Hi, our VR group needs a wearable haptic device for the right hand and wrist, one that lets the palm feel virtual surfaces. Someone presses down on a table that isn't there and it feels hard, or on a cushion and it feels soft. The thumb side and the far side of the palm should work separately, so that an edge can pass across the hand. We'd build about five a year for our own and partner labs, and people will want to rewire them between experiments.

It should cover at least 55 x 85 mm of palm, with detail of 15 mm or finer, and yield by up to 12 mm. Going from fully soft to hard should take no more than 0.3 s. Each side has to hold a steady push of 4 N. If somebody pushes harder it must let go before they reach 40 N, wherever they push on that side. It also has to survive a 60 N poke on one spot and 100 N from the whole hand. It carries the ring-type tracking controller we already use (147 g, 128 mm long, ring just under 100 mm across), with the ring in clear view above the hand.

Please keep it under 350 mm along the arm and under 585 g, tracker and battery included. It should fit wrists up to 190 mm round and forearms up to 220 mm. It runs from one ordinary 9 V block for a half-hour session, with no cable to the computer. I'd like to stay near €600 a set without the tracker, and there's no separate tooling budget.

**Design reasoning**

## What the palm asks for

The device has three load cases: 4 N held on each side, 60 N on one spot, and 100 N from the whole hand. The last is worst at the front edge of the field, farthest from the wrist. The palm is hollow, so a soft surface has to follow it point by point, and the same surface has to turn hard on command.

## Hard and soft from the same surface

I use forty passive pins in 5 rows of 8, 12.5 mm apart. Under each half of the field, a movable stop plate sets how far its twenty pins can sink. With the plate up, a pin meets it after 0.2 mm. With the plate down, the pin sinks 12.5 mm against a light spring.

| Choice | Taken | Alternative | Why it loses |
|---|---|---|---|
| Surface | sprung pins over two stops | one servo per pin | 40 x 8.8 g = 352 g, and a 22.8 x 12.2 mm case does not fit a 12.5 mm pitch |
| Drive | rack and pinion | M5 screw, 0.8 mm pitch | 12 mm in 0.3 s needs 3,000 rpm, and a screw locks when it should let go |
| Support | metal stay to the wrist | brace cloth alone | 100 N at 79 mm is 8 N m, which cloth cannot carry |
| Battery | under the forearm | lengthwise behind the electronics | 312 + 48.5 = 360 mm, over the limit |
| Pins | printed | moulded | a €3,000 mould takes €600 a set over a year's five sets |

## Forty pins that must not jam

Each pin has a 12 mm square cap on a 7 mm stem, guided over 10.5 mm in a collar. Two keys stop the cap from turning. A snap-in foot is the upper stop, and the cap landing on its collar is the lower one. The spring is 0.3 mm wire, 19.3 mm free and 16.5 mm fitted. It gives about 0.05 N at rest and 0.3 N when sunk.

The collars are one print, with spigots through a laser-cut guide plate. The plate's holes are 9.2 mm for 8.6 mm spigots, so small pitch errors do not stop forty entering at once.

The 3 mm acrylic could not carry the hand alone. 100 N on the front row, 50 mm from the last row of holes, would give 5,000 / 74 mm³ = 68 MPa. Ribs 6.5 mm high between the springs, and a heel under the bracket's screws, take most of that load.

## Holding 4 N, letting go before 40

A plastic-geared 9 g servo stalls at 150 N mm. On a pinion of 9 mm pitch radius, with 0.9 for the teeth, that is 15 N at the rack, and I rate it at a third, 5 N.

- **Lifting:** I estimate that the greased guides add 0.15 of a spread push and 0.52 of one on the farthest pin. So 4 N needs 4.6 N, or 6.1 N at the farthest pin.
- **Speed:** 500 deg/s gives 79 mm/s free. Against 4.6 N of the 15 N about 54 mm/s remains, so 12.3 mm takes 0.23 s.
- **Letting go:** when the hand drives the rack back, friction helps the motor. With 0.7 gear efficiency the rack gives way at 150 / (0.7 x 0.7 x 0.9 x 9) = 38 N. That is 79 N on the farthest pin, which is too much.

The controller board therefore reads each servo's current and stops its pulses above 0.3 A. Stall is 0.7 A, so the rack yields at about 16 N. The hand then feels 19 N if it pushes evenly, or 34 N on the farthest pin. That holds for a still plate. While a plate rises, the board waits 0.2 s before it cuts off, and until then the hand can meet the full 79 N. The board needs a faster cut-off for the rise that still lets the motor start.

## A fingertip on the worst corner

The farthest pin is 41 mm from the rack's axis, so 60 N makes about 2,500 N mm. A PLA rack alone would see over 80 MPa, against about 45 for the material. I glue a hardened 3 mm dowel into the rack's upper end and on into the stop plate. Even if it took everything, it would see 2,500 / 2.65 mm³ = 940 MPa, which steel of 60 HRC bears.

Two 3 mm rods per carrier run between the springs in the guide plate. Together with the rack's guide they hold the carrier over about 36 mm. At full depth they still reach through the guide plate.

## Taking the push to the wrist

A printed bracket joins the guide plate to a stay inside a bought thumb brace.

- **Bracket:** its leg is 50 mm wide and 5.5 mm thick, with 7 mm round the front studs. At its neck 100 N x 74 mm / 252 mm³ = 29 MPa. I estimate 37 at the edges of the front stud holes.
- **Stay:** this is 3.04 mm aluminium, and its tail bears on the inside of the wrist with about 100 N. At the rear studs 100 N x 79 mm / 61.6 mm³ = 128 MPa, against 193 at yield. Two bent wings make the tail 48 mm wide.

## Tracker above, electronics on the forearm

The tracker lies in a printed riser on the back of the hand. Its own strap, pulled to 12 N, presses it down with 24 N and does not squeeze the wrist. A wide elastic band only steadies it.

A tray on top of the forearm carries a breadboard, which keeps rewiring easy and cheap. The battery sits on a plate underneath. Both plates and the riser are hollow to save mass. Two straps join the plates, and their inner ends can be reset to suit the arm.

Three-core servo leads hang in slack loops under the hand and climb the thumb side to plugs on the band. The battery leads rise in a sleeve to a keyed plug on the regulator board, with a resettable fuse directly behind it. A slide switch on the converter's enable pin is both on-off and stop. The radio controller board is programmed over USB with the unit off the arm.

## What each piece is made of

| Pieces | Material | Process |
|---|---|---|
| Base, guide and stop plates | acrylic | laser; stop plate's pin seats reamed |
| Pins, feet, collar plate | clear resin | resin printing, bores upright |
| Pin springs | stainless steel 304 | coiled |
| Racks, palm bracket | PLA | filament, on their side so that layers run along the bending |
| Rails, pinions, rack guides | PLA | filament, 0.1 mm layers |
| Servo seats | PETG | filament, pilot holes upright |
| Riser, tray, lower plate | PLA | filament, on edge so that strap slots stand upright |
| Palm stay | aluminium 5052-H32 | laser, bent, stud holes reamed |
| Post sleeves | acetal | sawn from tube against one stop |
| Pads, battery tape | foam | laser |
| Straps, band, tie, anchors | fabric | cut; some sewn |
| Two circuit boards | FR4 | etched, assembled |

The brace, tracker, servos, breadboard, battery, connectors, dowels and screws are bought.

## Building and mending it

1. Bolt the padded stay through the brace to the bracket.
2. Build the pin field on the guide plate and screw it to the bracket.
3. Build the drives on the base plate, setting the gear backlash in the servo seats' slots.
4. Raise the drives over the four post bolts, with the rods entering the guide plate.
5. Fit riser, tracker and band, then the forearm unit. Plug in the battery last.

A sunk pin comes apart with tweezers through its barb windows. The battery peels off its tape, and the tracker comes free when band and strap are opened.

## Check against the brief

| Target | Verdict |
|---|---|
| 55 x 85 mm, 15 mm detail | met: 62 x 99.5 mm, 12.5 mm pitch |
| 12 mm yield, two sides | met: 12.3 mm of plate stroke, separate drives |
| 0.3 s | to be tested; 0.23 s worked out |
| 4 N held a side | met: holding takes at most 4 N of the 5 N rating; lifting 4 N on the farthest pin takes 6.1 N, over the rating and only just under the 6.4 N at which the 0.3 A cut-off acts, so lifting there isn't shown yet |
| Lets go before 40 N | missed while a plate rises: up to 79 N on the farthest pin during the 0.2 s wait, which must be shortened before release; on a still plate to be tested, 34 N at worst |
| 60 N on one spot | to be tested; stop plate estimated at 32 MPa |
| 100 N from the hand | to be tested; stay estimated at up to 175 MPa in its corners |
| Tracker's ring in view | met: its lowest point is about 3 mm above the brace's highest strap, and the straps cross only the handle |
| 350 mm | met: about 312 mm |
| 585 g | missed: the pieces come to about 670 g, of which tracker, brace, servos, breadboard and battery are 291 g; before release 85 g, which the model still has, must come out of the other 379 g, or the VR group must agree to the extra weight. How far the palm unit's plates, pins and posts and the forearm's two plates can be thinned, and still bear 60 N on one spot and 100 N from the hand, has to be worked out |
| 190 and 220 mm girths | to be tested; straps should still lap by 20 and 28 mm |
| 9 V, half an hour, no cable | to be tested; 0.3 A uses 0.15 of 0.55 Ah, but a block gives less than its nominal charge at that drain, so its running time has to be measured |
| €600 | not costed; hobby servos, breadboard and tool-free processes serve it, but parts and work for five sets have yet to be priced |

I accept three trade-offs:

- A "hard" surface is hard only up to about 19 N a side.
- The stay's tail gives an estimated 4.4 mm under the full push.
- With a half-used battery and both servos stalled, the 5 V supply sags to about 3.9 V and they push a fifth less.

The cut-off's margin also stays open. Lifting 4 N on the farthest pin draws about 0.28 A, close to the 0.3 A cut-off. If the guides rub more than I estimate, they must be eased or the cut-off raised, though to less than 0.35 A, where that pin reaches 40 N.

design.py (build123d, millimetres) builds the pieces and their assembly, and ends with product, the parts list, where each made piece names the folder of its shop programs. Its other words: bodies: what moves as one, the first standing still; joins: how the copies of a body hold; joints: a tree, each at 0 in the pose drawn; after: joints that move first; holds_by: the pair that keeps a setting, or hand, or load; stops: copies that meet at the end of a range; couples: gears, screws, belts and cables; springs: their two ends; cables: drawn only; order: each copy with the way it comes from, and how far; show: about six seconds of the product at work; stands: false if it is held, hung or bolted down; mounted: what a wall, door or bench holds; in_place: wound, tied or threaded where it sits; yearly: how many are made in a year; spec: the ratings, loads, sizes and flows of such a product; drives: what moves each axis; tools: tool points with their payload. Part 1 of 3:

FILE: design.py
"""Wearable haptic wrist device for the right hand.

Forty sprung pins stand under the palm. Two servo-driven racks each carry a stop plate that sets how far
twenty of them can yield. A thumb brace carries this palm unit and a tracker; the electronics ride on the forearm.
"""
import functools
import math

from build123d import *


ON_FLOOR = (Align.CENTER, Align.CENTER, Align.MIN)
HANGING = (Align.CENTER, Align.CENTER, Align.MAX)


def frame(at, yaw=0, pitch=0, roll=0):
    return Pos(*at) * Rot(Z=yaw) * Rot(Y=pitch) * Rot(X=roll)


def point(place, *xyz):
    return (place * Pos(*xyz)).position


def way(place, *xyz):
    return point(place, *xyz) - place.position


# ---- Where the groups sit on the arm
WORN = Pos(0, 0, -12.6)  # the racks' ends are the lowest point
PALM_SLOPE = 38
PALM = WORN * frame((-95, 0, 63), pitch=-PALM_SLOPE)  # x toward the wrist, y across the hand, z = 0 on the base plate
TRACKER = WORN * frame((-39.5, -47.5, 207), yaw=17, pitch=5, roll=19)  # origin in the mouth of the ring
HANDLE = TRACKER * frame((91, 0, -19.8), pitch=4, roll=-19)  # on the axis of the tracker's handle, upright
RISER = WORN * frame((2, -20, 144.8), yaw=10)
BAND = WORN * frame((45, -10, 124), yaw=12)
FOREARM = WORN * frame((111, 7, 118), yaw=12, roll=-10)
TRAY_ON_ARM = frame((4, 0, 19), pitch=3)
LOWER_ON_ARM = frame((-2, 0, -20), pitch=13) * Rot(X=180)
TRAY, LOWER = FOREARM * TRAY_ON_ARM, FOREARM * LOWER_ON_ARM  # both: z = 0 toward the skin, z away from the arm
IN_BRACE = WORN.inverse()

# ---- Screws and nuts: thread, length, head across, head high; thread, across flats, high
POST_BOLT = (5, 40, 9.5, 3.7)  # ISO 7045 M5 x 40
POST_NUT = (5, 8, 4.7)  # ISO 4032 M5
POST_WASHER = (5.3, 10, 1)  # ISO 7089 M5: bore, across, thick
WAVE_WASHER = (5.3, 10, 0.5)  # DIN 137 M5, pressed flat
BRACKET_SCREW = (3, 30, 5.6, 2.4)  # ISO 7045 M3 x 30
BRACKET_NUT, BRACKET_NUT_H = (3, 5.5, 2.4), 4  # ISO 10511 M3
BRACKET_WASHER = (3.2, 7, 0.5)  # ISO 7089 M3
SEAT_SCREW = (2, 8, 4, 1.6)  # ISO 7045 M2 x 8
SEAT_NUT, SEAT_NUT_H = (2, 4, 1.6), 2.2  # ISO 10511 M2
SEAT_WASHER = (2.2, 5, 0.3)  # ISO 7089 M2
STUD_D, STUD_L = 3, 25  # self-clinching, M3
EAR_SCREW = (2, 8, 3.8, 1.6)
HORN_SCREW, HORN_TAPPED = (2, 6, 3, 0.6), 4.5  # JCIS 10-70 type 1, M2 x 6
ROD_D, ROD_L = 3, 24  # ISO 2338 3 x 24
SPINE_L = 30  # ISO 8734 3 x 30, hardened
M5_HOLE, M3_HOLE, M2_HOLE, M2_CLOSE_HOLE = 5.5, 3.4, 2.4, 2.2
GLUE_GAP, SLIDE_GAP, GUIDE_GAP, CLOSE_GAP = 0.15, 0.2, 0.15, 0.1  # a side; racks and pins run with the guide gap, the steel rods with the close one
LEAD_IN, SMALL_LEAD_IN = 0.4, 0.3

# ---- Palm frame
POST_X, POST_Y, PLATE_CORNER = 37, 55, 6.5
PLATE_L, PLATE_W = 2 * (POST_X + PLATE_CORNER), 2 * (POST_Y + PLATE_CORNER)
POSTS = [(x, y) for x in (-POST_X, POST_X) for y in (-POST_Y, POST_Y)]
BASE_T, GUIDE_T = 2, 3
BASE_NOTCH_W, BASE_NOTCH_DEEP = 48, 7  # room for the bracket's studs
SLEEVE_D, SLEEVE_BORE, SLEEVE_L = 10, 6, 17  # cut from 10 x 6 tube
GUIDE_Z = SLEEVE_L + POST_NUT[2]
GUIDE_TOP = GUIDE_Z + GUIDE_T

# ---- Pin field
ROWS, COLUMNS, PIN_PITCH = 5, 8, 12.5
PINS = [((i - (ROWS - 1) / 2) * PIN_PITCH, (j - (COLUMNS - 1) / 2) * PIN_PITCH) for j in range(COLUMNS) for i in range(ROWS)]
PIN_TRAVEL = 12.5
# With all their lean and twist two neighbours overlap by 1 at a corner, and their two bevels turn 1.2 aside.
CAP_W, CAP_T, CAP_EDGE = 12, 2, 0.6
FOOT_W, FOOT_T, FOOT_CORNER = 11, 1.5, 2  # the guide rods pass between the cut corners
STEM_D, STEM_BORE, BORE_FLATS = 7, 4.6, 3.4  # stems run on a dry PTFE film; the bore's flats set the foot square to the cap
KEYWAY_W, KEYWAY_DEEP = 1.6, 0.8  # two keys in each collar hold the square cap within 2.5 degrees
# The foot snaps in with two prongs (0.9% strain). On a sunk pin tweezers reach the barbs through their windows, and it comes apart.
PRONG_SLIT, BARB_Z, BARB_W, BARB_L, BARB_OUT = 2.2, 8.5, 2, 2, 0.4
SPRING_D, SPRING_WIRE, SPRING_COILS, SPRING_FITTED = 10, 0.3, 4, 16.5
SPRING_FREE = 19.3
SPRING_SEAT_D, SPRING_SEAT_DEEP, SPRING_STEP = 10.3, 0.5, 2  # a recess under the cap, a step round the collar
# Collars inside the springs and spigots through the guide plate guide each pin over 10.5. A hard push drives the servos back until the caps land on the collars.
COLLAR_WEB, COLLAR_D, COLLAR_H, SPIGOT_D = 1.5, 9, SPRING_STEP + SPRING_FITTED - PIN_TRAVEL, 8.6
SPIGOT_HOLE = 9.2  # 0.6 of room, so that all forty printed spigots enter the cut plate at once; the glue lies under the collars' web
SPRING_Z = GUIDE_TOP + COLLAR_WEB + SPRING_STEP
STEM_L = SPRING_Z - GUIDE_Z + SPRING_FITTED - SPRING_SEAT_DEEP
FIELD_L, FIELD_W = ROWS * PIN_PITCH, COLUMNS * PIN_PITCH
# Ribs between the springs and a heel under the bracket's screws carry the hand's push to the bracket, and spare the acrylic.
RIB_W, RIB_H, RIB_RAMP = 1.5, 6.5, 22
HEEL_FULL, HEEL_STEP, HEEL_END, HEEL_END_W, HEEL_T = 37, 39, 48, 28, 3

# ---- Racks and pinions
MODULE, PINION_TEETH, PRESSURE_ANGLE, BACKLASH = 1.125, 16, 20, 0.2
PITCH_R, TOOTH_PITCH = MODULE * PINION_TEETH / 2, math.pi * MODULE
PINION_X, PINION_Z = 14, -12.6
RACK_Y, RACK_W, RACK_BACK, RACK_END = 39, 6.5, -2.5, -62
RACK_LINE = PINION_X - PITCH_R
RACK_ROOT, RACK_TIP = RACK_LINE - 1.25 * MODULE, RACK_LINE + MODULE
RACK_TEETH = range(-14, 6)  # counted from the pinion's axis
GROOVE_X, GROOVE_W, GROOVE_DEEP = 1.2, 1.6, 1
STOP_T, STOP_GAP = 3, 0.2  # a fingertip's 60 N on the farthest pin bend the plate to 32 MPa, half of what acrylic bears
STOP_INNER, STOP_OUTER = 2.5, (COLUMNS - 1) / 2 * PIN_PITCH + CAP_W / 2  # one plate for each rack
STOP_L, STOP_W, STOP_Y = (ROWS - 1) * PIN_PITCH + CAP_W, STOP_OUTER - STOP_INNER, (STOP_OUTER + STOP_INNER) / 2
STOP_Z = GUIDE_Z - FOOT_T - STOP_GAP - STOP_T
RAIL_L, RAIL_W, RAIL_T = 58, 14, 2
HEAD_X, HEAD_L, HEAD_T = -2, 17, 2.5
RAIL_Z = STOP_Z - RAIL_T
STROKE = PIN_TRAVEL - STOP_GAP  # the rail's head stays 0.2 off the base plate; half a turn of the servo would give 28
# Two greased steel rods dowel each stop plate to its rail and run between the springs in the guide plate, one in a hole and one in a slot.
# With the rack's guide they hold the plate level over 36 mm: 0.4 degrees of rock.
ROD_XS, ROD_Y, ROD_SLOT, ROD_FLOOR = (-PIN_PITCH / 2, 1.5 * PIN_PITCH), 3 * PIN_PITCH, 0.6, 0.6
ROD_ZS = (RAIL_Z - HEAD_T + ROD_FLOOR, RAIL_Z + ROD_FLOOR)
RODS = [(x, side * ROD_Y, z) for side in (-1, 1) for x, z in zip(ROD_XS, ROD_ZS)]
ROD_SEAT, ROD_PASSAGE, ROD_BOSS_D = 3.02, 4.2, 6.6  # reamed in the stop plate; clear in the collar plate's ribs
# A steel spine, glued into the rack, runs up through the rail into the stop plate. It takes two thirds of the bending from a push beside the rack:
# 60 N on the farthest pin leave 23 MPa in the PLA and 480 in the steel.
SPINE_X, SPINE_Z = 0.2, STOP_Z + STOP_T - SMALL_LEAD_IN - SPINE_L
STOP_SEATS = [(x, ROD_Y - STOP_Y) for x in ROD_XS] + [(SPINE_X, RACK_Y - STOP_Y)]
BLOCK_BACK, BLOCK_FRONT, BLOCK_W, BLOCK_H = -5.5, 3.4, 11.5, 11
COLLAR_STEP = 1.1  # the guide's collar stands in the base plate

# ---- Micro servo, 9 g: z is its shaft, z = 0 under its ears
SERVO_L, SERVO_W, SERVO_UP, SERVO_DOWN, SERVO_AXIS = 22.8, 12.2, 6.8, 15.9, 6.1
SERVO_MID = SERVO_AXIS - SERVO_L / 2
EARS_L, EAR_T, EAR_PITCH, EAR_HOLE = 32.3, 2.5, 27.8, 2
EAR_XS = (SERVO_MID - EAR_PITCH / 2, SERVO_MID + EAR_PITCH / 2)
BOSS_D, BOSS_H, GEAR_COVER_D = 11.6, 4, 5.6
SPLINE_D, SPLINE_H, SPLINE_TEETH = 4.8, 3, 21
SPLINE_TOP = SERVO_UP + BOSS_H + SPLINE_H
HORN_Z, HORN_TOP, HORN_D, HORN_ARM_L, HORN_ARM_W, HORN_ARM_T = SERVO_UP + BOSS_H + 0.5, SPLINE_TOP + 1, 7.2, 12, 4, 1.5  # arms trimmed
LEAD_Z, CORE_D = 4 - SERVO_DOWN, 1.2
SERVO_TORQUE, SERVO_SPEED = 150, 500  # N mm at stall, degrees a second
EAR_SLIT, CASE_SCREW_D, CASE_SCREW_IN = 1.1, 2.4, 1.9
PINION_SEAT = 5  # the horn's screw clamps the pinion too, with its small head sunk in the centre hole
MESH_EFFICIENCY = 0.9  # of the teeth; that of the servo's gears is 0.7. The greased guides rub with 0.15 of a push spread over a zone, 0.52 of one on its farthest pin
EAR_Y = RACK_Y - RACK_W / 2 - HORN_Z
SEAT_L, SEAT_DEEP, SEAT_POST_T, SEAT_POST_PAST, SEAT_PILOT = 34, 15, 7, 3.5, 1.6
SEAT_FOOT_L, SEAT_FOOT_T, SEAT_BOLT_PITCH, SEAT_BOLT_IN, MESH_SETTING = 47, 2, 40, 4, 0.5  # slots set the backlash either way
SEAT_UNDER = -BASE_T - SEAT_FOOT_T
SEAT_BOLTS = [(PINION_X + SERVO_MID + end * SEAT_BOLT_PITCH / 2, side * (EAR_Y - SEAT_BOLT_IN)) for side in (-1, 1) for end in (-1, 1)]

# ---- Palm bracket and stay; LEG has x along the slanted leg and z into the palm
LEG_ANGLE = 50
LEG = PALM * Rot(Y=LEG_ANGLE)
BRACKET_W, BRACKET_FRONT, BRACKET_REAR, BRACKET_LOW = 50, 34, 50, 11
LEG_Z, LEG_T, LEG_END = 43, 5.5, 62
# The hand's push bends the leg hardest at its neck and front studs: a haunch thickens it round their holes, and the neck has wide fillets.
HAUNCH_T, HAUNCH_XS, HAUNCH_END, NECK_R, ROOT_R = 1.5, (25, 34), 43, 5, 1.5
BRACKET_SCREWS = [(43, y) for y in (-9, 9)]
STUD_BOSS_D, CLOTH_SQUEEZED = 6, 1.5  # the nuts squeeze the brace's cloth by 40% before they clamp solid on the bosses
STUDS = [(x, y) for x in (30, 52) for y in (-17, 17)]
STUD_NUTS = [(x, y, LEG_Z - HAUNCH_T if x < HAUNCH_END else LEG_Z) for x, y in STUDS]
SPARE_SCREW_HOLES = [(45, y) for y in (-11, 11)]
# The stay is a splint inside the brace, from the bracket round the heel of the hand to the wrist. The hand's push levers it about the brace, and its tail
# bears on the wrist with two wings that cup it. 100 N on the front row of pins bend it to 130 MPa, 175 at the corners of its neck, against 193 at yield.
STAY_FRONT, STAY_HEAD_L, STAY_W, STAY_T, STAY_CORNER, STAY_BEND_R = 23, 36, 46, 3.04, 5, 4
STAY_FLATS = [(61, -20, 9, 27), (27, -14, 2, -9), (35, -14, 2, 0)]  # each flat: its length, its two edges in y where it ends, the bend that follows
WING_L, WING_W, WING_TURN, WING_RELIEF = 32, 12, 30, 2  # the tail is 48 wide over its wings: 15 kPa on the skin when both servos hold all they can
STAY_WINDOW_X, STAY_WINDOW_L, STAY_WINDOW_W = 14, 18, 20  # between the studs
STAY_Z = LEG_Z + LEG_T + CLOTH_SQUEEZED
PAD_T = 2  # foam against the skin

# ---- Thumb brace: x, y0, y1, z0, z1, fullness
BRACE_WALL = 2.5
HAND_ROWS = [(-64, -38, 43, 102, 144, 3), (-45, -43, 43, 98, 151, 3), (-25, -47, 41, 92, 150, 3), (-5, -47, 35, 89, 147, 2.8), (8, -46, 30, 91, 145, 2.7),
             (30, -42, 24, 98, 145, 2.6), (56, -36, 27, 101, 145, 2.6), (82, -32, 33, 99, 150, 2.6)]
THUMB_ROWS = [(-66, -82, -58, 91, 117, 2.2), (-52, -82, -55, 90, 121, 2.2), (-38, -79, -48, 90, 124, 2.2), (-22, -71, -36, 90, 127, 2.2),
              (-5, -60, -24, 91, 132, 2.2), (12, -50, -16, 99, 136, 2.2), (28, -38, -14, 110, 134, 2.2)]
KNUCKLE_EDGE = Plane(origin=(-64, -35, 150), z_dir=(1, -0.4, -0.55))  # the brace ends behind the knuckles
CUFF_END, CUFF_W = 25, 5  # along the band's x
HEM_LAYER, THIN_LAYER, THICK_LAYER, HEM_W = 0.8, 1.5, 3, 3
SPARE_HOLE = Plane(origin=(-33, -44, 135), x_dir=(1, 0, 0.35), z_dir=(-0.12, -0.93, 0.35))  # the thumb hole for a left hand
SPARE_HOLE_L, SPARE_HOLE_W, PIPING_D = 12.5, 8.5, 5
MESH_HOLE, MESH_PITCH = 2.4, 4
MESH_PATCHES = [(26, 122), (28, 118.5), (26, 115), (28, 111.5), (-20, 101.5), (-16.5, 103.5)]  # between the sewn-on layers: x, z
MESH_UNDER_RISER = [(9, -34), (13, -34)]  # x, y
STITCH_IN, EDGE_STITCH_IN, STITCH_W, STITCH_DEEP = 3.5, 1.8, 0.6, 0.5
# Outlines of the sewn-on layers, seen from the thumb side: x, z
SPLINT_OUTLINE = [(-23, 103.5), (-32, 119), (1, 134), (24, 139), (25, 125), (10, 120)]
POCKET_OUTLINE = [(-13, 98), (-14, 106.5), (10, 119), (19, 120), (22, 108.5), (0, 104.5)]
TAB_OUTLINE = [(-14, 80), (-15, 95), (0, 103), (19, 108), (24, 102), (25, 80)]
THUMB_STRAP_OUTLINE = [(-40, 80), (-47, 106), (-65, 131), (-42, 133), (-24, 105), (-28, 80)]
THUMB_TAB_OUTLINE = [(-43, 89), (-46.5, 107), (-30, 113), (-25, 104), (-27, 90)]  # the strap's hook end, which lies on its own first turn
# The bound edge under the palm and the white strap, seen from above: x, y
BINDING_OUTLINE = [(-20, 6), (-14, 7), (-8, -24), (-14, -25)]
PALM_STRAP_OUTLINE = [(-63, -50), (-63, -14), (-44, -4), (-16, -8), (13, -35), (2, -42), (-22, -26), (-38, -27), (-50, -35), (-56, -50)]

# ---- Tracker: ring section x, r; grip sections top x, z, bottom x, z, half width
RING_INSIDE = [(0.8, 41.2), (28, 45.8)]
RING_OUTSIDE = [(-0.6, 43.2), (8, 47.2), (17, 49.3), (29, 48.2)]
GRIP_ROWS = [(57, -2.5, 2, -42, 36), (60, -2, 12, -46, 34.5), (63, -1.5, 27, -47, 30), (66, -1, 42, -44, 23), (71, -0.5, 54, -38, 19.5), (80, -0.5, 70, -37, 18),
             (95, -2, 92, -38, 17.5), (110, -5.5, 110, -39, 16.5), (118, -8.5, 118, -37, 14.5), (123, -12.5, 123, -33, 10.5), (126, -17, 126, -28, 5.5), (127, -21.5, 127, -23.5, 1)]
FACE_TILT = math.degrees(math.atan2(GRIP_ROWS[0][1] - GRIP_ROWS[0][3], GRIP_ROWS[0][0] - GRIP_ROWS[0][2]))
FACE = frame(((GRIP_ROWS[0][0] + GRIP_ROWS[0][2]) / 2, 0, (GRIP_ROWS[0][1] + GRIP_ROWS[0][3]) / 2), pitch=-FACE_TILT)
FACE_L, FACE_W, FACE_T, FACE_PROUD = 30.5, 32, 2, 0.4
STICK_AT, STICK_WELL, STICK_NECK, STICK_D, STICK_H = (-8, 7), 16, 7, 15, 9
BUTTONS_AT, BUTTON_D, BUTTON_H = [(-6, -12), (10, -4)], 9.5, 2.5
MENU_AT, MENU_D, REST_AT, REST_D = (12, 13), 8, (10, -19), 17
HANDLE_ROOM_AT, HANDLE_ROOM_D, HANDLE_ROOM_L = (44, 0, -21.5), 26, 73
HEAD_ROOM_TOP, HEAD_ROOM_LOW, HEAD_ROOM_DEEP = 25, 16, 11
TRIGGER_FACE, TRIGGER_HEEL, TRIGGER_TOP = [(14, -48.5), (26, -52), (35.5, -57.5)], (37.5, -53.5), -44
TRIGGER_W, TRIGGER_EDGE, TRIGGER_GAP = 17, 1.5, 0.3
CHIN_ROWS = [(-34, 30, 53, 20), (-40, 30, 48, 16), (-46, 31, 44.5, 12), (-52, 35, 42.5, 9.5), (-56, 38.5, 41.5, 6.5)]  # it runs out into the trigger's guard: z, front x, rear x, half width
SIDE_KEY_OUTLINE, SIDE_KEY_Y = [(49, -31.5), (59.5, -10), (65.5, -7.5), (72, -12.5), (71, -25), (57, -34.5)], -22
DOOR_FROM, DOOR_TO, DOOR_Y = 62, 115, 8
SEAM_W, SEAM_DEEP, LINER_SEAM_R, CHIN_SEAM_Z, CHIN_SEAM_END = 0.4, 0.3, 42.3, -36, 47  # between the mouldings of ring and head
LANYARD_SLOT = [(119, -31.5), (119.6, -32), (122.6, -28), (122, -27.5)]
CELL_AT, CELL_D, CELL_L = (64, 0, -27.35), 14.3, 50.3  # IEC LR6

# ---- Riser and straps
RISER_L, RISER_W = 54, 38
RISER_OUTLINE = [(0, 0), (0, 18), (7, 18), (16, 27), (RISER_L, 27), (RISER_L, 0)]
RISER_SLOT_X, RISER_SLOT_L, CRADLE_GAP = 19, 30, 0.1
RISER_BAYS, RISER_WALL, RISER_CEILING = [(1.5, 17.5), (18.5, 35.5), (36.5, 52.5)], 1.5, 17  # hollow between ribs; its sole is closed and lies on the brace all over
TAPE_T = 1.5
SLOT_Z, LOWER_SLOT_Z, SLOT_H, SLOT_W, SLOT_X = 2.5, 3.2, 2.5, 14.5, 27
TIE_X, TIE_W = 23, 20
TIE_PATH = [(-24, -6, 0), (-21.5, SLOT_Z, 2.5), (21.5, SLOT_Z - 0.5, 5), (30, -1, 0)]  # y, z, bend radius
LAYER = TAPE_T + 0.05  # from one turn of a tape to the next
STRAP_W, STRAP_TURN, STRAP_BULGE = 12.5, 33.5, 37.5
# The tracker has a strap of its own, under the wide band: round its handle and through the riser, lapped on the thumb side. Pulled to 12 N it presses
# the tracker into the cradle with 24 N, none of which passes through the wrist.
HANDLE_R, HANDLE_SLOT_Z, HANDLE_FAR, HANDLE_SHOULDER = 18.4, -28, 24, -8
# A forearm strap passes each tunnel once. Its inner end hooks on a patch on the lower plate's skin side, where it is peeled off and set to suit the arm:
# with 28 of this spare length let out, the front one still laps by 20 on a wrist of 190 girth, the rear one by 28 on a forearm of 220.
STRAP_TUCK, STRAP_SHORT, ANCHOR_L, ANCHOR_T = 45, 3, 40, 1
STRAP_TURN_R, STRAP_BULGE_R = 2.5, 30
BAND_W = 39
# The band's inside, side by side round the wrist: its normal's angle from +y, its distance at the front and at the rear edge, the radius to the next side
BAND_SIDES = [(25, 40, 39.5, 15), (102, 79.5, 72.5, 18), (178, 29.5, 28.5, 18), (228, 29, 27.5, 18), (272, 28, 23.5, 18), (335, 43, 33.5, 15)]
# The band is elastic with a loop pile all over its outside. Its tail laps on the far side and carries a hook tab, which grips anywhere on that pile.
# It only covers the tracker's strap and steadies the riser, and is laid on with 2 N of pull: 1.8 kPa (14 mmHg) round the wrist, 2.8 at its tightest corner.
BAND_LAP, BAND_TAB_L, BAND_TAB_W = 50, 40, 34
BAND_LIFT = 2 * TAPE_T

# ---- Forearm unit
TRAY_L, TRAY_W, TRAY_H, TRAY_EDGE = 89, 60, 10.5, 0.4
TRAY_RECESS, TAPE_RECESS = 1, 0.5
SKIN = 1  # tray, lower plate and riser are hollow between skins and ribs
MID_BAY, TUNNEL_BAY = (SKIN / 2, SLOT_X - SLOT_W / 2 - SKIN), (SLOT_X - SLOT_W / 2, SLOT_X + SLOT_W / 2)
ARM_PAD_L, ARM_PAD_W = 84, 44  # both are cut alike, with notches for the straps' anchors
ANCHOR_Y = (ANCHOR_L - TRAY_W) / 2
BATTERY_TAPE_W, BATTERY_TAPE_T, BATTERY_TAPE_X = 50, 1, -2
BATTERY_W, BATTERY_D, BATTERY_CASE, BATTERY_H, BATTERY_Y = 26.5, 17.5, 46.2, 48.5, 22  # IEC 6LR61
BATTERY_RIM, BATTERY_RECESS = 1.2, 0.6  # the can is rolled over its end plate
TERMINAL_PITCH, TERMINAL_STUD, TERMINAL_SOCKET = 12.7, 5.8, 8.6
CLIP_L, CLIP_W, CLIP_TOP, CLIP_WELT, CLIP_CUSHION = 26, 13, 51.7, 0.7, 1.2
BREAD_L, BREAD_W, BREAD_H, GRID, BREAD_COLUMNS = 82.5, 54.5, 9.5, 2.54, 30  # 400 points on the 2.54 grid
BREAD_TAB_X, BREAD_TAB_Y, BREAD_TAB_W, BREAD_TAB_H, BREAD_TAB_OUT, BREAD_SEAM_Y = 27.5, 9 * GRID, 4.3, 5, 1.5, 7 * GRID
BREAD = TRAY * Pos(0, 0, TRAY_H - TRAY_RECESS + BREAD_H)  # z = 0 on the breadboard
SQUARE_PIN, PIN_IN, BREAD_MOUTH, CONTACT_W, SWITCH_CONTACT_W = 0.64, 6, 1.2, 0.6, 0.4
PLUG_D, PLUG_L = 2.4, 10
LINK_SPAN, LINK_WIRE, LINK_D = 7.67, 0.64, 1.3  # 0.3 inch, AWG 22
# The battery's socket, JST PH, two ways, is soldered into the back of the regulator board, with the fuse next to it
SOCKET_L, SOCKET_W, SOCKET_H, SOCKET_WALL, SOCKET_FLOOR, SOCKET_KEY_W, BATTERY_PLUG_H = 5.9, 4.5, 6, 0.5, 1.5, 2, 8
SOCKET_PITCH, SOCKET_PIN, SOCKET_PIN_OFF, SOCKET_TAIL, SOCKET_HOLE, SOCKET_Y = 2, 0.5, 0.55, 3.4, 0.75, 10.6
# The on-off switch
SLIDE_SWITCH_L = 8.5  # body length along the travel
SLIDE_SWITCH_W = 3.7  # body width
SLIDE_SWITCH_H = 3.5  # body height, along the lever
SLIDE_SWITCH_TURN = 0  # 0: lever up from the board, 90: lever level with the board
SLIDE_SWITCH_MID = 1.75  # height of the body's middle above the board
SLIDE_SWITCH_LEVER = 4  # how far the lever stands out
SLIDE_SWITCH_LEVER_X = 2  # lever size along the travel
SLIDE_SWITCH_LEVER_Y = 1.5  # lever size across
SLIDE_SWITCH_TRAVEL = 2  # travel from one position to the next
SLIDE_SWITCH_WAYS = 2  # positions
SLIDE_SWITCH_PINS = [[-2.5, 0], [0, 0], [2.5, 0]]  # pins' places on the board, x and y
SLIDE_SWITCH_PEGS = []  # x of the frame's solder legs, if it has them
SLIDE_SWITCH_PIN = 0.6  # pin width
PCB_T, PCB_HOLE = 1.6, 1
MCU_L, MCU_W, MCU_PINS, MCU_ROWS = 43.2, 17.8, 15, 6 * GRID
USB_X, USB_PEGS, USB_PEG_D = -16.7, 4.4, 0.9  # the pegs of a USB Mini-B socket
REG_W, REG_H, REG_PINS, REG_FIRST, REG_PIN_Y, REG_EYE, REG_EYE_IN = 15.5, 15, 6, 24, 1.6, 2.7, 2.6
REG_EYES = [(side * (REG_W / 2 - REG_EYE_IN), REG_H - REG_PIN_Y - REG_EYE_IN) for side in (-1, 1)]
SOCKET_PINS = [(side * SOCKET_PITCH / 2, SOCKET_Y) for side in (1, -1)]  # plus, minus
ANGLE_BACK = 1.5
JOINT_ROWS = [(0, 5.6, 3.2), (6, 5.8, 3.2), (10.2, 7.4, 3.2), (11, 9, 4), (26, 9, 4), (26.6, 8.5, 3.3), (38, 8.5, 3.3)]  # heat-shrink: along, wide, thick
SHRINK_T, SERVO_PLUG_ROWS = 0.4, JOINT_ROWS[3:5]


def hole(column, row):
    """A breadboard contact. Rows 1 to 5 lie beyond the gutter, -1 to -5 on the thumb side; five holes of a column are one strip."""
    return ((column - (BREAD_COLUMNS - 1) / 2) * GRID, math.copysign(abs(row) + 0.5, row) * GRID)


RAILS = {"near +": -8.5, "near -": -9.5, "far -": 8.5, "far +": 9.5}


def rail(name, step):
    """A contact of a supply rail, counted from the middle; every sixth place is blind."""
    return (step * GRID, RAILS[name] * GRID)


MCU_HOLES = [hole(k, row) for row in (-3, 2) for k in range(MCU_PINS)]
REG_HOLES = [hole(REG_FIRST + k, -4) for k in range(REG_PINS)]
# Jumpers: colour, from, to, height of the arch
JUMPERS = [("white", hole(1, -5), hole(REG_FIRST + 1, -1), 26), ("yellow", rail("far +", -5), hole(REG_FIRST, -1), 34), ("green", rail("near -", -7), rail("far -", 7), 35),
           ("blue", hole(11, -5), rail("far +", -2), 42), ("black", hole(12, -5), rail("far -", 0), 38), ("black", rail("near -", -2), rail("far -", -1), 49),
           ("red", rail("near +", -1), rail("far +", 1), 46)]
# From each servo's plug: signal, supply, ground
SERVO_JUMPERS = [[("yellow", hole(2, -5)), ("white", rail("near +", -12)), ("green", hole(7, -5))],
                 [("yellow", hole(2, 4)), ("white", rail("near +", -11)), ("green", hole(6, 4))]]
PLUGS = [at for _, *ends, _ in JUMPERS for at in ends] + [at for three in SERVO_JUMPERS for _, at in three]
# The switch stands behind the regulator; the links lie flat on the breadboard
SWITCH_AT = hole(REG_FIRST + 4, 3)
LINKS = [*[(hole(REG_FIRST + k, 1), hole(REG_FIRST + k, -1)) for k in (3, 4, 5)],  # over the gutter to the switch: ground, enable, fused 9 V
         (hole(REG_FIRST + 3, 5), rail("far -", 13)), (hole(REG_FIRST, -5), rail("near +", 10)), (hole(7, 5), rail("far -", -7))]  # ground and 5 V to the rails; ground from the shunts


# ================================================================ Shapes that several pieces share
def even(rows, count):
    """Rows at even steps, on curves that pass through the given ones and never overshoot them."""
    steps = [math.dist(a, b) for a, b in zip(rows, rows[1:])]
    rates = [[(v - u) / h for u, v in zip(a, b)] for a, b, h in zip(rows, rows[1:], steps)]
    slopes = [rates[0], *([2 * p * q / (p + q) if p * q > 0 else 0 for p, q in zip(a, b)] for a, b in zip(rates, rates[1:])), rates[-1]]
    out = []
    for i in range(count):
        s, k = i * sum(steps) / (count - 1), 0
        while k < len(steps) - 1 and s > steps[k]:
            s, k = s - steps[k], k + 1
        t, h = s / steps[k], steps[k]
        out.append([(1 + 2 * t) * (1 - t) ** 2 * a + t * (1 - t) ** 2 * h * p + t * t * (3 - 2 * t) * b + t * t * (t - 1) * h * q
                    for a, b, p, q in zip(rows[k], rows[k + 1], slopes[k], slopes[k + 1])])
    return out


def oval(centre, across, up, fullness=2.0, count=8):
    """A closed section through the ends of two half axes, as a left and a right half; fullness 2 is an ellipse, more is squarer."""
    halves = []
    for side in (1, -1):
        turns = [(side * math.sin(math.pi * k / count), side * math.cos(math.pi * k / count)) for k in range(count + 1)]
        spots = [centre + (across * c + up * s) / (abs(c) ** fullness + abs(s) ** fullness) ** (1 / fullness) for c, s in turns]
        pace = across * (side * math.pi / count)
        halves.append(Edge.make_spline(spots, [pace, -pace], parameters=list(range(count + 1)), scale=False))
    return Wire(halves)


def sleeve_body(rows, grow, count, past=0):
    """A smooth solid along x through the rows, grown all round; past lengthens it at both ends."""
    rows = even(rows, count)
    rows[0][0], rows[-1][0] = rows[0][0] - past, rows[-1][0] + past
    return Solid.make_loft([oval(Vector(x, (y0 + y1) / 2, (z0 + z1) / 2), Vector(0, (y1 - y0) / 2 + grow, 0), Vector(0, 0, (z1 - z0) / 2 + grow), n)
                            for x, y0, y1, z0, z1, n in rows])


@functools.cache
def hand_body(grow=0):
    return sleeve_body(HAND_ROWS, grow, 14, past=grow < 0)


@functools.cache
def thumb_body(grow=0):
    return sleeve_body(THUMB_ROWS, grow, 9, past=grow < 0)


@functools.cache
def grip_body(grow=0):
    """The tracker's head and handle: sections that fan from the round face into the handle."""
    wires = []
    for top_x, top_z, low_x, low_z, half in even(GRIP_ROWS, 24):
        up = Vector(top_x - low_x, 0, top_z - low_z) / 2
        flank = oval(Vector(low_x, 0, low_z) + up, Vector(0, half + grow, 0), up + up.normalized() * grow, count=6).edges().sort_by(Axis.Y)[-1]
        wires.append(Wire([flank, Edge.make_line(flank @ 1, flank @ 0)]))
    half_body = Solid.make_loft(wires)
    return largest(half_body + half_body.mirror(Plane.XZ))


def prism(plane, outline, start, end, corner=0):
    """An outline on a plane, drawn out along the plane's normal."""
    with BuildPart() as body:
        with BuildSketch(plane.offset(start)) as shape:
            Polygon(*outline, align=None)
            if corner:
                fillet(shape.vertices(), corner)
        extrude(amount=end - start, dir=plane.z_dir)
    return body.part


def pockets(bays, wide, low, high):
    """Pockets between two x each, gabled toward +y: they print lying on their side."""
    with BuildPart() as rooms:
        with BuildSketch(Plane.XY.offset(low)):
            for x0, x1 in bays:
                eaves = (wide - x1 + x0) / 2
                Polygon((x0, -wide / 2), (x1, -wide / 2), (x1, eaves), ((x0 + x1) / 2, wide / 2), (x0, eaves), align=None)
        extrude(amount=high - low)
    return rooms.part


def both_ways(*bays):
    return [*bays, *[(-x1, -x0) for x0, x1 in bays]]


def slab(place, x0, x1, y0=-80, y1=80, z0=-80, z1=80):
    return Solid.make_box(x1 - x0, y1 - y0, z1 - z0).moved(place * Pos(x0, y0, z0))


def largest(shape):
    return max(shape.solids(), key=lambda solid: solid.volume)


def corners_of(path):
    """For each corner of a path of (y, z, radius): the arc's first, middle and last point, and its turn in degrees."""
    spots, arcs = [Vector(0, y, z) for y, z, _ in path], []
    for before, here, after, (_, _, radius) in zip(spots, spots[1:], spots[2:], path[1:]):
        come, go = (here - before).normalized(), (after - here).normalized()
        turn = math.atan2(come.cross(go).X, come.dot(go))
        reach = radius * math.tan(abs(turn) / 2)
        middle = here + (go - come).normalized() * radius * (1 / math.cos(turn / 2) - 1)
        arcs.append((here - come * reach, middle, here + go * reach, math.degrees(turn)))
    return arcs


def tape(path, width):
    """A length of tape whose middle follows a path in the y-z plane."""
    with BuildPart() as strap:
        with BuildLine() as line:
            last = start = Vector(0, *path[0][:2])
            for first, middle, end, _ in corners_of(path):
                Line(last, first)
                ThreePointArc(first, middle, end)
                last = end
            Line(last, (0, *path[-1][:2]))
        with BuildSketch(Plane(origin=start, x_dir=(1, 0, 0), z_dir=Vector(0, *path[1][:2]) - start)):
            Rectangle(width, TAPE_T)
        sweep(path=line.wire())
    return strap.part


# ================================================================ Palm frame
def make_base_plate():
    with BuildPart() as plate:
        with BuildSketch():
            RectangleRounded(PLATE_L, PLATE_W, PLATE_CORNER)
            with Locations((PLATE_L / 2, 0)):
                RectangleRounded(2 * BASE_NOTCH_DEEP, BASE_NOTCH_W, 3, mode=Mode.SUBTRACT)
            with Locations(*POSTS):
                Circle(M5_HOLE / 2, mode=Mode.SUBTRACT)
            with Locations(*[(BLOCK_BACK + COLLAR_STEP - GLUE_GAP, side * RACK_Y) for side in (-1, 1)]):
                behind = (Align.MIN, Align.CENTER)
                Rectangle(BLOCK_FRONT - BLOCK_BACK - COLLAR_STEP + 2 * GLUE_GAP, BLOCK_W - 2 * COLLAR_STEP + 2 * GLUE_GAP, align=behind, mode=Mode.SUBTRACT)  # locates the guide's collar all round
                Rectangle(RACK_TIP - BLOCK_BACK - COLLAR_STEP + 3 * SLIDE_GAP, RACK_W + 4 * SLIDE_GAP, align=behind, mode=Mode.SUBTRACT)  # passes the teeth
            with Locations(*SEAT_BOLTS):
                Circle(M2_HOLE / 2, mode=Mode.SUBTRACT)  # for the servo seats
        extrude(amount=BASE_T)
    return plate.part


def make_guide_plate():
    with BuildPart() as plate:
        with BuildSketch():
            RectangleRounded(PLATE_L, PLATE_W, PLATE_CORNER)
            with Locations((BRACKET_FRONT, 0)):
                RectangleRounded(2 * (BRACKET_REAR - BRACKET_FRONT), BRACKET_W, 3)  # tongue over the bracket
            with Locations(*POSTS):
                Circle(M5_HOLE / 2, mode=Mode.SUBTRACT)
            with Locations(*PINS):
                Circle(SPIGOT_HOLE / 2, mode=Mode.SUBTRACT)
            with Locations(*[(ROD_XS[0], side * ROD_Y) for side in (-1, 1)]):
                Circle(ROD_D / 2 + CLOSE_GAP, mode=Mode.SUBTRACT)
            with Locations(*[(ROD_XS[1], side * ROD_Y) for side in (-1, 1)]):
                SlotCenterToCenter(ROD_SLOT, ROD_D + 2 * CLOSE_GAP, mode=Mode.SUBTRACT)
            with Locations(*BRACKET_SCREWS):
                Circle(M3_HOLE / 2, mode=Mode.SUBTRACT)
        extrude(amount=GUIDE_T)
    return plate.part


def make_post_sleeve():
    with BuildPart() as sleeve:
        Cylinder(SLEEVE_D / 2, SLEEVE_L, align=ON_FLOOR)
        Hole(SLEEVE_BORE / 2)
    return sleeve.part


def make_palm_bracket():
    sin, cos = math.sin(math.radians(LEG_ANGLE)), math.cos(math.radians(LEG_ANGLE))
    on_leg = lambda along, off: (along * cos + off * sin, off * cos - along * sin)
    root, neck = ((LEG_Z - BRACKET_LOW * cos) / sin, BRACKET_LOW), (BRACKET_REAR, (LEG_Z + LEG_T - BRACKET_REAR * sin) / cos)
    corners = [(BRACKET_FRONT, BRACKET_LOW), root, *[on_leg(x, LEG_Z - HAUNCH_T) for x in HAUNCH_XS], on_leg(HAUNCH_END, LEG_Z),
               on_leg(LEG_END, LEG_Z), on_leg(LEG_END, LEG_Z + LEG_T), neck, (BRACKET_REAR, GUIDE_Z), (BRACKET_FRONT, GUIDE_Z)]
    with BuildPart() as bracket:
        with BuildSketch(Plane.XZ) as side:
            Polygon(*corners, align=None)
            for corner in corners:
                fillet(side.vertices().sort_by_distance(corner)[0], {root: ROOT_R, neck: NECK_R}.get(corner, 0.8))
        extrude(amount=BRACKET_W / 2, both=True)
        with Locations(*[(x, y, GUIDE_Z) for x, y in BRACKET_SCREWS]):
            Hole(M3_HOLE / 2, GUIDE_Z - BRACKET_LOW + 1)
        with Locations(*[Rot(Y=LEG_ANGLE) * Pos(x, y, STAY_Z) for x, y in STUDS]):
            Cone(STUD_BOSS_D / 2 + CLOTH_SQUEEZED, STUD_BOSS_D / 2, CLOTH_SQUEEZED, align=HANGING)
            Hole(M3_HOLE / 2, CLOTH_SQUEEZED + LEG_T + HAUNCH_T + 1)
        with Locations(*[Rot(Y=LEG_ANGLE) * Pos(x, y, LEG_Z + LEG_T) for x, y in SPARE_SCREW_HOLES]):
            Hole(M3_HOLE / 2, LEG_T + 1)
    return bracket.part


def stay_flats():
    """The outline of each flat of the stay, from x = 0 at its start."""
    outlines, edges = [], (-STAY_W / 2, STAY_W / 2)
    for k, (length, near, far, _) in enumerate(STAY_FLATS):
        head = [(STAY_HEAD_L, y) for y in edges if k == 0]
        with BuildSketch() as outline:
            Polygon((0, edges[0]), *head[:1], (length, near), (length, far), *head[1:], (0, edges[1]), align=None)
            if head:
                fillet(outline.vertices().group_by(Axis.X)[0], STAY_CORNER)
            if k == len(STAY_FLATS) - 1:
                with Locations((length - WING_L / 2, (near + far) / 2)):
                    Rectangle(WING_L, far - near + 2 * WING_RELIEF)  # the wings' bends stand clear of the neck
        outlines.append(outline.sketch)
        edges = (near, far)
    return outlines


def stay_wing():
    """A wing's flat, from x = 0 at its bend."""
    with BuildSketch() as outline:
        Rectangle(WING_W, WING_L, align=(Align.MIN, Align.CENTER))
        fillet(outline.vertices().group_by(Axis.X)[-1], STAY_CORNER)
    return outline.sketch


def wing_roots():
    """Where the wings leave the last flat, x outward."""
    length, near, far, _ = STAY_FLATS[-1]
    return [Pos(length - WING_L / 2, edge) * Rot(Z=turn) for edge, turn in ((near - WING_RELIEF, -90), (far + WING_RELIEF, 90))]


def bend_centre(turn):
    return STAY_T + STAY_BEND_R if turn > 0 else -STAY_BEND_R


def past_bend(start, turn):
    """Where a bend ends that starts at a place and runs along its x."""
    return start * Pos(0, 0, bend_centre(turn)) * Rot(Y=-turn) * Pos(0, 0, -bend_centre(turn))


def stay_places():
    """Where each flat starts."""
    places = [Location()]
    for length, _, _, turn in STAY_FLATS[:-1]:
        places.append(past_bend(places[-1] * Pos(length, 0), turn))
    return places


def stay_layer(low, thick):
    """A layer that follows the stay's flats, bends and wings, from low above the stay's underside."""
    places, roots = stay_places(), [stay_places()[-1] * root for root in wing_roots()]
    flats = [*zip(stay_flats(), places), *[(stay_wing(), past_bend(root, WING_TURN)) for root in roots]]
    bends = [(place * Pos(length, (near + far) / 2), far - near, turn) for place, (length, near, far, turn) in zip(places, STAY_FLATS) if turn]
    with BuildPart() as layer:
        for outline, place in flats:
            extrude(outline.moved(place * Pos(0, 0, low)), amount=thick, dir=way(place, 0, 0, 1))
        for start, wide, turn in bends + [(root, WING_L, WING_TURN) for root in roots]:
            with BuildSketch(Plane(start * Pos(0, 0, low + thick / 2) * Rot(Y=90))):
                Rectangle(thick, wide)
            revolve(axis=Axis(point(start, 0, 0, bend_centre(turn)), way(start, 0, -turn, 0)), revolution_arc=abs(turn))
    return layer.part


def stay_window():
    with BuildSketch() as outline:
        with Locations((STAY_WINDOW_X, 0)):
            RectangleRounded(STAY_WINDOW_L, STAY_WINDOW_W, STAY_CORNER)
    return outline.sketch


def make_palm_stay():
    with BuildPart() as stay:
        add(stay_layer(0, STAY_T))
        with Locations(*[(x - STAY_FRONT, y, STAY_T) for x, y in STUDS]):
            Hole(STUD_D / 2, STAY_T)
        extrude(stay_window(), amount=STAY_T, mode=Mode.SUBTRACT)
    return stay.part


def make_palm_pad():
    return stay_layer(STAY_T, PAD_T)


# ================================================================ Pin field
def stem_outline(gap):
    with BuildSketch() as outline:
        Circle(STEM_D / 2 + gap)
        with GridLocations(0, STEM_D, 1, 2):
            Rectangle(KEYWAY_W - 2 * gap, 2 * (KEYWAY_DEEP - gap), mode=Mode.SUBTRACT)
    return outline.sketch


def bore_outline(gap):
    with BuildSketch() as outline:
        Circle(STEM_BORE / 2 + gap)
        Rectangle(STEM_D, BORE_FLATS + 2 * gap, mode=Mode.INTERSECT)
    return outline.sketch


def make_collar_plate():
    """z = 0 on the guide plate."""
    rear, ribs_w = FIELD_L / 2, (COLUMNS - 2) * PIN_PITCH + RIB_W
    with BuildPart() as plate:
        with BuildSketch(Plane.XZ):
            Polygon((rear, 0), (HEEL_END, 0), (HEEL_END, HEEL_T), (HEEL_STEP, HEEL_T), (HEEL_FULL, RIB_H), (rear, RIB_H), align=None)
        extrude(amount=ribs_w / 2, both=True)
        with BuildSketch():
            Polygon(*[(x, side * w / 2) for side in (-1, 1) for x, w in ((rear, ribs_w), (BRACKET_FRONT, ribs_w), (HEEL_END, HEEL_END_W))[::-side]], align=None)
        extrude(amount=RIB_H, mode=Mode.INTERSECT)
        with BuildSketch():
            RectangleRounded(FIELD_L, FIELD_W, 3)
        extrude(amount=COLLAR_WEB)
        with BuildSketch(*[Plane.XZ.offset(k * PIN_PITCH) for k in range(1 - COLUMNS // 2, COLUMNS // 2)]):
            Polygon((-rear, COLLAR_WEB), (rear, COLLAR_WEB), (rear, RIB_H), (RIB_RAMP - rear, RIB_H), align=None)
        extrude(amount=RIB_W / 2, both=True)
        with Locations(*[(x, y) for x, y, _ in RODS]):
            Cylinder(ROD_BOSS_D / 2, RIB_H, align=ON_FLOOR)
            Hole(ROD_PASSAGE / 2)
        with Locations(*PINS):
            Cylinder(SPRING_SEAT_D / 2, COLLAR_WEB + SPRING_STEP, align=ON_FLOOR)
            Cylinder(COLLAR_D / 2, COLLAR_WEB + COLLAR_H, align=ON_FLOOR)
            Cylinder(SPIGOT_D / 2, GUIDE_T, align=HANGING)
        chamfer(plate.edges().group_by(Axis.Z)[0], SMALL_LEAD_IN)
        with BuildSketch(Plane.XY.offset(-GUIDE_T)):
            with Locations(*PINS):
                add(stem_outline(GUIDE_GAP))
            with Locations(*BRACKET_SCREWS):
                Circle(M3_HOLE / 2)
        extrude(amount=GUIDE_T + COLLAR_WEB + COLLAR_H, mode=Mode.SUBTRACT)
    return plate.part

def make_pin():
    """z = 0 level with the guide plate's underside. The stem ends just above, so that the foot's barbs can snap home."""
    with BuildPart() as pin:
        with Locations((0, 0, STEM_L)):
            Box(CAP_W, CAP_W, CAP_T, align=ON_FLOOR)
            chamfer(pin.edges().filter_by(Plane.XY), CAP_EDGE)
            Cylinder(SPRING_SEAT_D / 2, SPRING_SEAT_DEEP, align=ON_FLOOR, mode=Mode.SUBTRACT)
        extrude(stem_outline(0).moved(Pos(0, 0, CLOSE_GAP)), amount=STEM_L + SPRING_SEAT_DEEP - CLOSE_GAP)
        chamfer(pin.edges().group_by(Axis.Z)[0], SMALL_LEAD_IN)
        extrude(bore_outline(0), amount=STEM_L, mode=Mode.SUBTRACT)
        with Locations((0, 0, BARB_Z)):
            Box(2 * STEM_D, BARB_W + 2 * CLOSE_GAP, BARB_L + 2 * CLOSE_GAP, align=ON_FLOOR, mode=Mode.SUBTRACT)  # windows for the barbs
    return pin.part


def make_pin_foot():
    stud, barb = STEM_BORE / 2 - CLOSE_GAP, STEM_BORE / 2 + BARB_OUT
    with BuildPart() as foot:
        with BuildSketch(Plane.XZ):
            Polygon((0, BARB_Z), (barb, BARB_Z), (barb, BARB_Z + LEAD_IN), (stud - CLOSE_GAP, BARB_Z + BARB_L), (0, BARB_Z + BARB_L), align=None)
        revolve()
        Box(STEM_D, BARB_W, BARB_Z + BARB_L, align=ON_FLOOR, mode=Mode.INTERSECT)
        extrude(bore_outline(-CLOSE_GAP), amount=BARB_Z)
        Box(PRONG_SLIT, STEM_D, BARB_Z + BARB_L, align=ON_FLOOR, mode=Mode.SUBTRACT)
        with BuildSketch() as outline:
            Rectangle(FOOT_W, FOOT_W)
            chamfer(outline.vertices(), FOOT_CORNER)
        extrude(amount=-FOOT_T)
        chamfer([edge for face in foot.faces().filter_by(Plane.XY).sort_by(SortBy.AREA)[-2:] for edge in face.outer_wire().edges()], LEAD_IN)
    return foot.part


def make_pin_spring():
    with BuildPart() as spring:
        Cylinder(SPRING_D / 2, SPRING_FITTED, align=ON_FLOOR)
        Hole(SPRING_D / 2 - SPRING_WIRE)
    return spring.part


# ================================================================ Drives
def make_stop_plate():
    """As it lies on the far side; the thumb side's is the same plate turned over."""
    with BuildPart() as plate:
        with BuildSketch():
            RectangleRounded(STOP_L, STOP_W, 1)
            with Locations(*STOP_SEATS):
                Circle(ROD_SEAT / 2, mode=Mode.SUBTRACT)
        extrude(amount=STOP_T)
    return plate.part


def make_rail():
    """The thumb side's. z = 0 between the bar and its head."""
    with BuildPart() as part:
        Box(RAIL_L, RAIL_W, RAIL_T, align=ON_FLOOR)
        with Locations((HEAD_X, 0)):
            Box(HEAD_L, RAIL_W, HEAD_T, align=HANGING)
        with Locations(((RACK_BACK + RACK_ROOT) / 2, 0, -HEAD_T)):
            Box(RACK_ROOT - RACK_BACK + 2 * GLUE_GAP, RACK_W + 2 * GLUE_GAP, HEAD_T + RAIL_T, align=ON_FLOOR, mode=Mode.SUBTRACT)  # the rack stands against the stop plate
        chamfer(part.faces().sort_by(Axis.Z)[0].inner_wires()[0].edges(), LEAD_IN)
        for x, z in zip(ROD_XS, ROD_ZS):
            with Locations((x, RACK_Y - ROD_Y, RAIL_T)):
                Hole(ROD_D / 2 + CLOSE_GAP, STOP_Z - z)
    return part.part


def make_far_rail():
    with BuildPart() as part:
        add(make_rail())
        mirror(about=Plane.XZ, mode=Mode.REPLACE)
    return part.part


def dowel_pin(length):
    with BuildPart() as rod:
        Cylinder(ROD_D / 2, length, align=ON_FLOOR)
        chamfer(rod.edges().filter_by(GeomType.CIRCLE), SMALL_LEAD_IN)
    return rod.part


def make_guide_rod():
    return dowel_pin(ROD_L)


def make_rack_spine():
    return dowel_pin(SPINE_L)


def make_rack():
    flank = math.tan(math.radians(PRESSURE_ANGLE))
    half = lambda x: (TOOTH_PITCH - BACKLASH) / 4 - (x - RACK_LINE) * flank
    with BuildPart() as rack:
        with BuildSketch(Plane.XZ):
            with Locations((RACK_BACK, RACK_END)):
                Rectangle(RACK_ROOT - RACK_BACK, STOP_Z - RACK_END, align=Align.MIN)
            with Locations(*[(0, PINION_Z + (k + 0.5) * TOOTH_PITCH) for k in RACK_TEETH]):
                Polygon((RACK_ROOT, -half(RACK_ROOT)), (RACK_TIP, -half(RACK_TIP)), (RACK_TIP, half(RACK_TIP)), (RACK_ROOT, half(RACK_ROOT)), align=None)
        extrude(amount=RACK_W / 2, both=True)
        chamfer(rack.edges().group_by(Axis.Z)[-1], LEAD_IN)
        with Locations(*[(GROOVE_X, side * RACK_W / 2, RACK_END) for side in (-1, 1)]):
            Box(GROOVE_W, 2 * GROOVE_DEEP, STOP_Z - RACK_END, align=ON_FLOOR, mode=Mode.SUBTRACT)  # the guide's keys run here
        with Locations((SPINE_X, 0, STOP_Z)):
            Hole(ROD_D / 2 + CLOSE_GAP, STOP_Z - SPINE_Z)
    return rack.part


def make_rack_guide():
    """z = 0 against the base plate's underside."""
    with BuildPart() as guide:
        with Locations((BLOCK_FRONT, 0)):
            Box(BLOCK_FRONT - BLOCK_BACK, BLOCK_W, BLOCK_H, align=(Align.MAX, Align.CENTER, Align.MAX))
            Box(BLOCK_FRONT - BLOCK_BACK - COLLAR_STEP, BLOCK_W - 2 * COLLAR_STEP, BASE_T, align=(Align.MAX, Align.CENTER, Align.MIN))
        with BuildSketch(Plane.XY.offset(BASE_T)):
            with Locations((RACK_BACK - GUIDE_GAP, 0)):
                Rectangle(RACK_TIP - RACK_BACK, RACK_W + 2 * GUIDE_GAP, align=(Align.MIN, Align.CENTER))
            with Locations(*[(GROOVE_X, side * RACK_W / 2) for side in (-1, 1)]):
                Rectangle(GROOVE_W - 2 * GUIDE_GAP, 2 * (GROOVE_DEEP - SLIDE_GAP), mode=Mode.SUBTRACT)  # keys
        extrude(amount=-BASE_T - BLOCK_H, mode=Mode.SUBTRACT)
    return guide.part


def horn_outline(gap):
    with BuildSketch() as outline:
        Circle(HORN_D / 2 + gap)
        SlotOverall(HORN_ARM_L + 2 * gap, HORN_ARM_W + 2 * gap)
    return outline.sketch


def make_pinion():
    """z = 0 on the face toward the servo."""
    base, root, tip = PITCH_R * math.cos(math.radians(PRESSURE_ANGLE)), PITCH_R - 1.25 * MODULE, PITCH_R + MODULE
    involute = lambda r: math.tan(math.acos(base / r)) - math.acos(base / r)
    half = lambda r: (TOOTH_PITCH - BACKLASH) / 4 / PITCH_R + involute(PITCH_R) - involute(max(r, base))
    polar = lambda r, angle: (r * math.cos(angle), r * math.sin(angle))
    radii = [base + (tip - base) * (k / 4) ** 1.5 for k in range(5)]
    with BuildPart() as pinion:
        with BuildSketch():
            with BuildLine():
                for k in range(PINION_TEETH):
                    mid, step = 2 * math.pi * k / PINION_TEETH, 2 * math.pi / PINION_TEETH
                    for side in (-1, 1):
                        Line(polar(root, mid + side * half(root)), polar(base, mid + side * half(base)))
                        Spline(*[polar(r, mid + side * half(r)) for r in radii])
                    ThreePointArc(polar(tip, mid - half(tip)), polar(tip, mid), polar(tip, mid + half(tip)))
                    ThreePointArc(polar(root, mid + half(root)), polar(root, mid + step / 2), polar(root, mid + step - half(root)))
            make_face()
        extrude(amount=RACK_W)
        extrude(horn_outline(GLUE_GAP), amount=HORN_TOP - HORN_Z, mode=Mode.SUBTRACT)  # the horn's arms carry the torque
        with Locations((0, 0, RACK_W)):
            CounterBoreHole(M2_CLOSE_HOLE / 2, HORN_SCREW[2] / 2 + CLOSE_GAP, RACK_W - PINION_SEAT)
    return pinion.part


def make_servo_seat():
    """x along the servo from the middle of its case, y from its axis toward the base plate, z = 0 under its ears."""
    floor, plate = SERVO_W / 2, -BASE_T - PINION_Z
    with BuildPart() as seat:
        with Locations((0, floor)):
            Box(SEAT_L, plate - floor, SEAT_DEEP, align=(Align.CENTER, Align.MIN, Align.MAX))
        with Locations((0, plate)):
            Box(SEAT_FOOT_L, SEAT_FOOT_T, 2 * SEAT_BOLT_IN, align=(Align.CENTER, Align.MAX, Align.MAX))
        with BuildSketch():
            with Locations((0, -SEAT_POST_PAST)):
                Rectangle(SEAT_L, floor + SEAT_POST_PAST, align=(Align.CENTER, Align.MIN))
            Rectangle(SERVO_L + 3 * SLIDE_GAP, SERVO_W, mode=Mode.SUBTRACT)  # the window of a 9 g servo
            with GridLocations(EAR_PITCH, 0, 2, 1):
                Circle(SEAT_PILOT / 2, mode=Mode.SUBTRACT)
        extrude(amount=-SEAT_POST_T)
        with BuildSketch(Plane.XZ):
            with Locations((0, -SEAT_BOLT_IN)):
                with GridLocations(SEAT_BOLT_PITCH, 0, 2, 1):
                    SlotCenterToCenter(2 * MESH_SETTING, M2_HOLE)
        extrude(amount=-plate, mode=Mode.SUBTRACT)
    return seat.part


def make_servo_case():
    with BuildPart() as case:
        with Locations((SERVO_MID, 0, -SERVO_DOWN)):
            Box(SERVO_L, SERVO_W, SERVO_UP + SERVO_DOWN, align=ON_FLOOR)
        fillet(case.edges().filter_by(Axis.Z), 0.6)
        for z in (3.6, -10.2):  # seams between lid, middle and floor
            with BuildSketch(Plane.XY.offset(z)):
                with Locations((SERVO_MID, 0)):
                    Rectangle(SERVO_L + 1, SERVO_W + 1)
                    Rectangle(SERVO_L - 0.5, SERVO_W - 0.5, mode=Mode.SUBTRACT)
            extrude(amount=0.25, mode=Mode.SUBTRACT)
        with BuildSketch():
            with Locations((SERVO_MID, 0)):
                RectangleRounded(EARS_L, SERVO_W, 1)
            with Locations(*[(x, 0) for x in EAR_XS]):
                Circle(EAR_HOLE / 2, mode=Mode.SUBTRACT)
            with Locations(*[(SERVO_MID + end * EARS_L / 2, 0) for end in (-1, 1)]):
                Rectangle(EARS_L - EAR_PITCH, EAR_SLIT, mode=Mode.SUBTRACT)
        extrude(amount=EAR_T)
        with BuildSketch(Plane.XY.offset(SERVO_UP)):
            Circle(BOSS_D / 2)
            with Locations((-6.6, 0)):
                Circle(GEAR_COVER_D / 2)
        extrude(amount=BOSS_H)
        with Locations((0, 0, SERVO_UP + BOSS_H)):
            Hole(SPLINE_D / 2 + 0.05, 2)
        with Locations((SERVO_MID, 0, -SERVO_DOWN)):
            with GridLocations(SERVO_L - 2 * CASE_SCREW_IN, SERVO_W - 2 * CASE_SCREW_IN, 2, 2):
                Cylinder(CASE_SCREW_D / 2, 1, align=ON_FLOOR, mode=Mode.SUBTRACT)  # wells of the four screws that close the case
        with Locations((SERVO_AXIS, 0, LEAD_Z)):
            Box(3, 3 * CORE_D + 0.6, CORE_D + 0.6, mode=Mode.SUBTRACT)  # where the lead comes out
    return case.part


def spline_outline():
    with BuildSketch() as outline:
        Circle(SPLINE_D / 2)
        with PolarLocations(SPLINE_D / 2, SPLINE_TEETH):
            Rectangle(0.5, 0.3, mode=Mode.SUBTRACT)
    return outline.sketch


def make_servo_output():
    with BuildPart() as output:
        with Locations((0, 0, HORN_Z)):
            Cylinder(SPLINE_D / 2, HORN_Z - SERVO_UP - BOSS_H + 2, align=HANGING)
        extrude(spline_outline().moved(Pos(0, 0, HORN_Z)), amount=SPLINE_TOP - HORN_Z)
        with Locations((0, 0, SPLINE_TOP)):
            Hole(HORN_SCREW[0] / 2, HORN_TAPPED)
    return output.part


def make_servo_horn():
    with BuildPart() as horn:
        with Locations((0, 0, HORN_Z)):
            Cylinder(HORN_D / 2, HORN_TOP - HORN_Z, align=ON_FLOOR)
        extrude(horn_outline(0).moved(Pos(0, 0, HORN_TOP)), amount=-HORN_ARM_T)
        extrude(spline_outline().moved(Pos(0, 0, HORN_Z)), amount=SPLINE_TOP - HORN_Z, mode=Mode.SUBTRACT)
        with Locations((0, 0, HORN_TOP)):
            Hole(M2_HOLE / 2)
    return horn.part


# ================================================================ Screws, nuts and washers
def pan_screw(size):
    thread, length, head, high = size
    with BuildPart() as screw:
        Cylinder(head / 2, high, align=ON_FLOOR)
        fillet(screw.edges().sort_by(Axis.Z)[-1], 0.55 * high)
        Cylinder(thread / 2, length, align=HANGING)
        chamfer(screw.edges().sort_by(Axis.Z)[0], 0.12 * thread)
        with Locations(*[Pos(0, 0, high) * Rot(Z=turn) for turn in (0, 90)]):
            Box(0.5 * head, 0.11 * head, 0.6 * high, align=HANGING, mode=Mode.SUBTRACT)  # cross recess
    return screw.part


def hexagon_nut(size):
    thread, flats, high = size
    corner, edge = flats / math.sqrt(3), 0.09 * flats
    with BuildPart() as nut:
        with BuildSketch(Plane.XZ):
            Polygon((thread / 2, 0), (0.48 * flats, 0), (corner + 0.1, edge), (corner + 0.1, high - edge), (0.48 * flats, high), (thread / 2, high), align=None)
        revolve()
        with BuildSketch():
            RegularPolygon(corner, 6)
        extrude(amount=high, mode=Mode.INTERSECT)
    return nut.part


def lock_nut(size, overall):
    thread, flats, high = size
    with BuildPart() as nut:
        add(hexagon_nut(size))
        with Locations((0, 0, high)):
            Cone(0.475 * flats, 0.4 * flats, overall - high, align=ON_FLOOR)  # holds the nylon ring
        Hole(thread / 2)
    return nut.part


def plain_washer(size):
    bore, across, thick = size
    with BuildPart() as washer:
        Cylinder(across / 2, thick, align=ON_FLOOR)
        Hole(bore / 2)
    return washer.part


def make_post_bolt():
    return pan_screw(POST_BOLT)
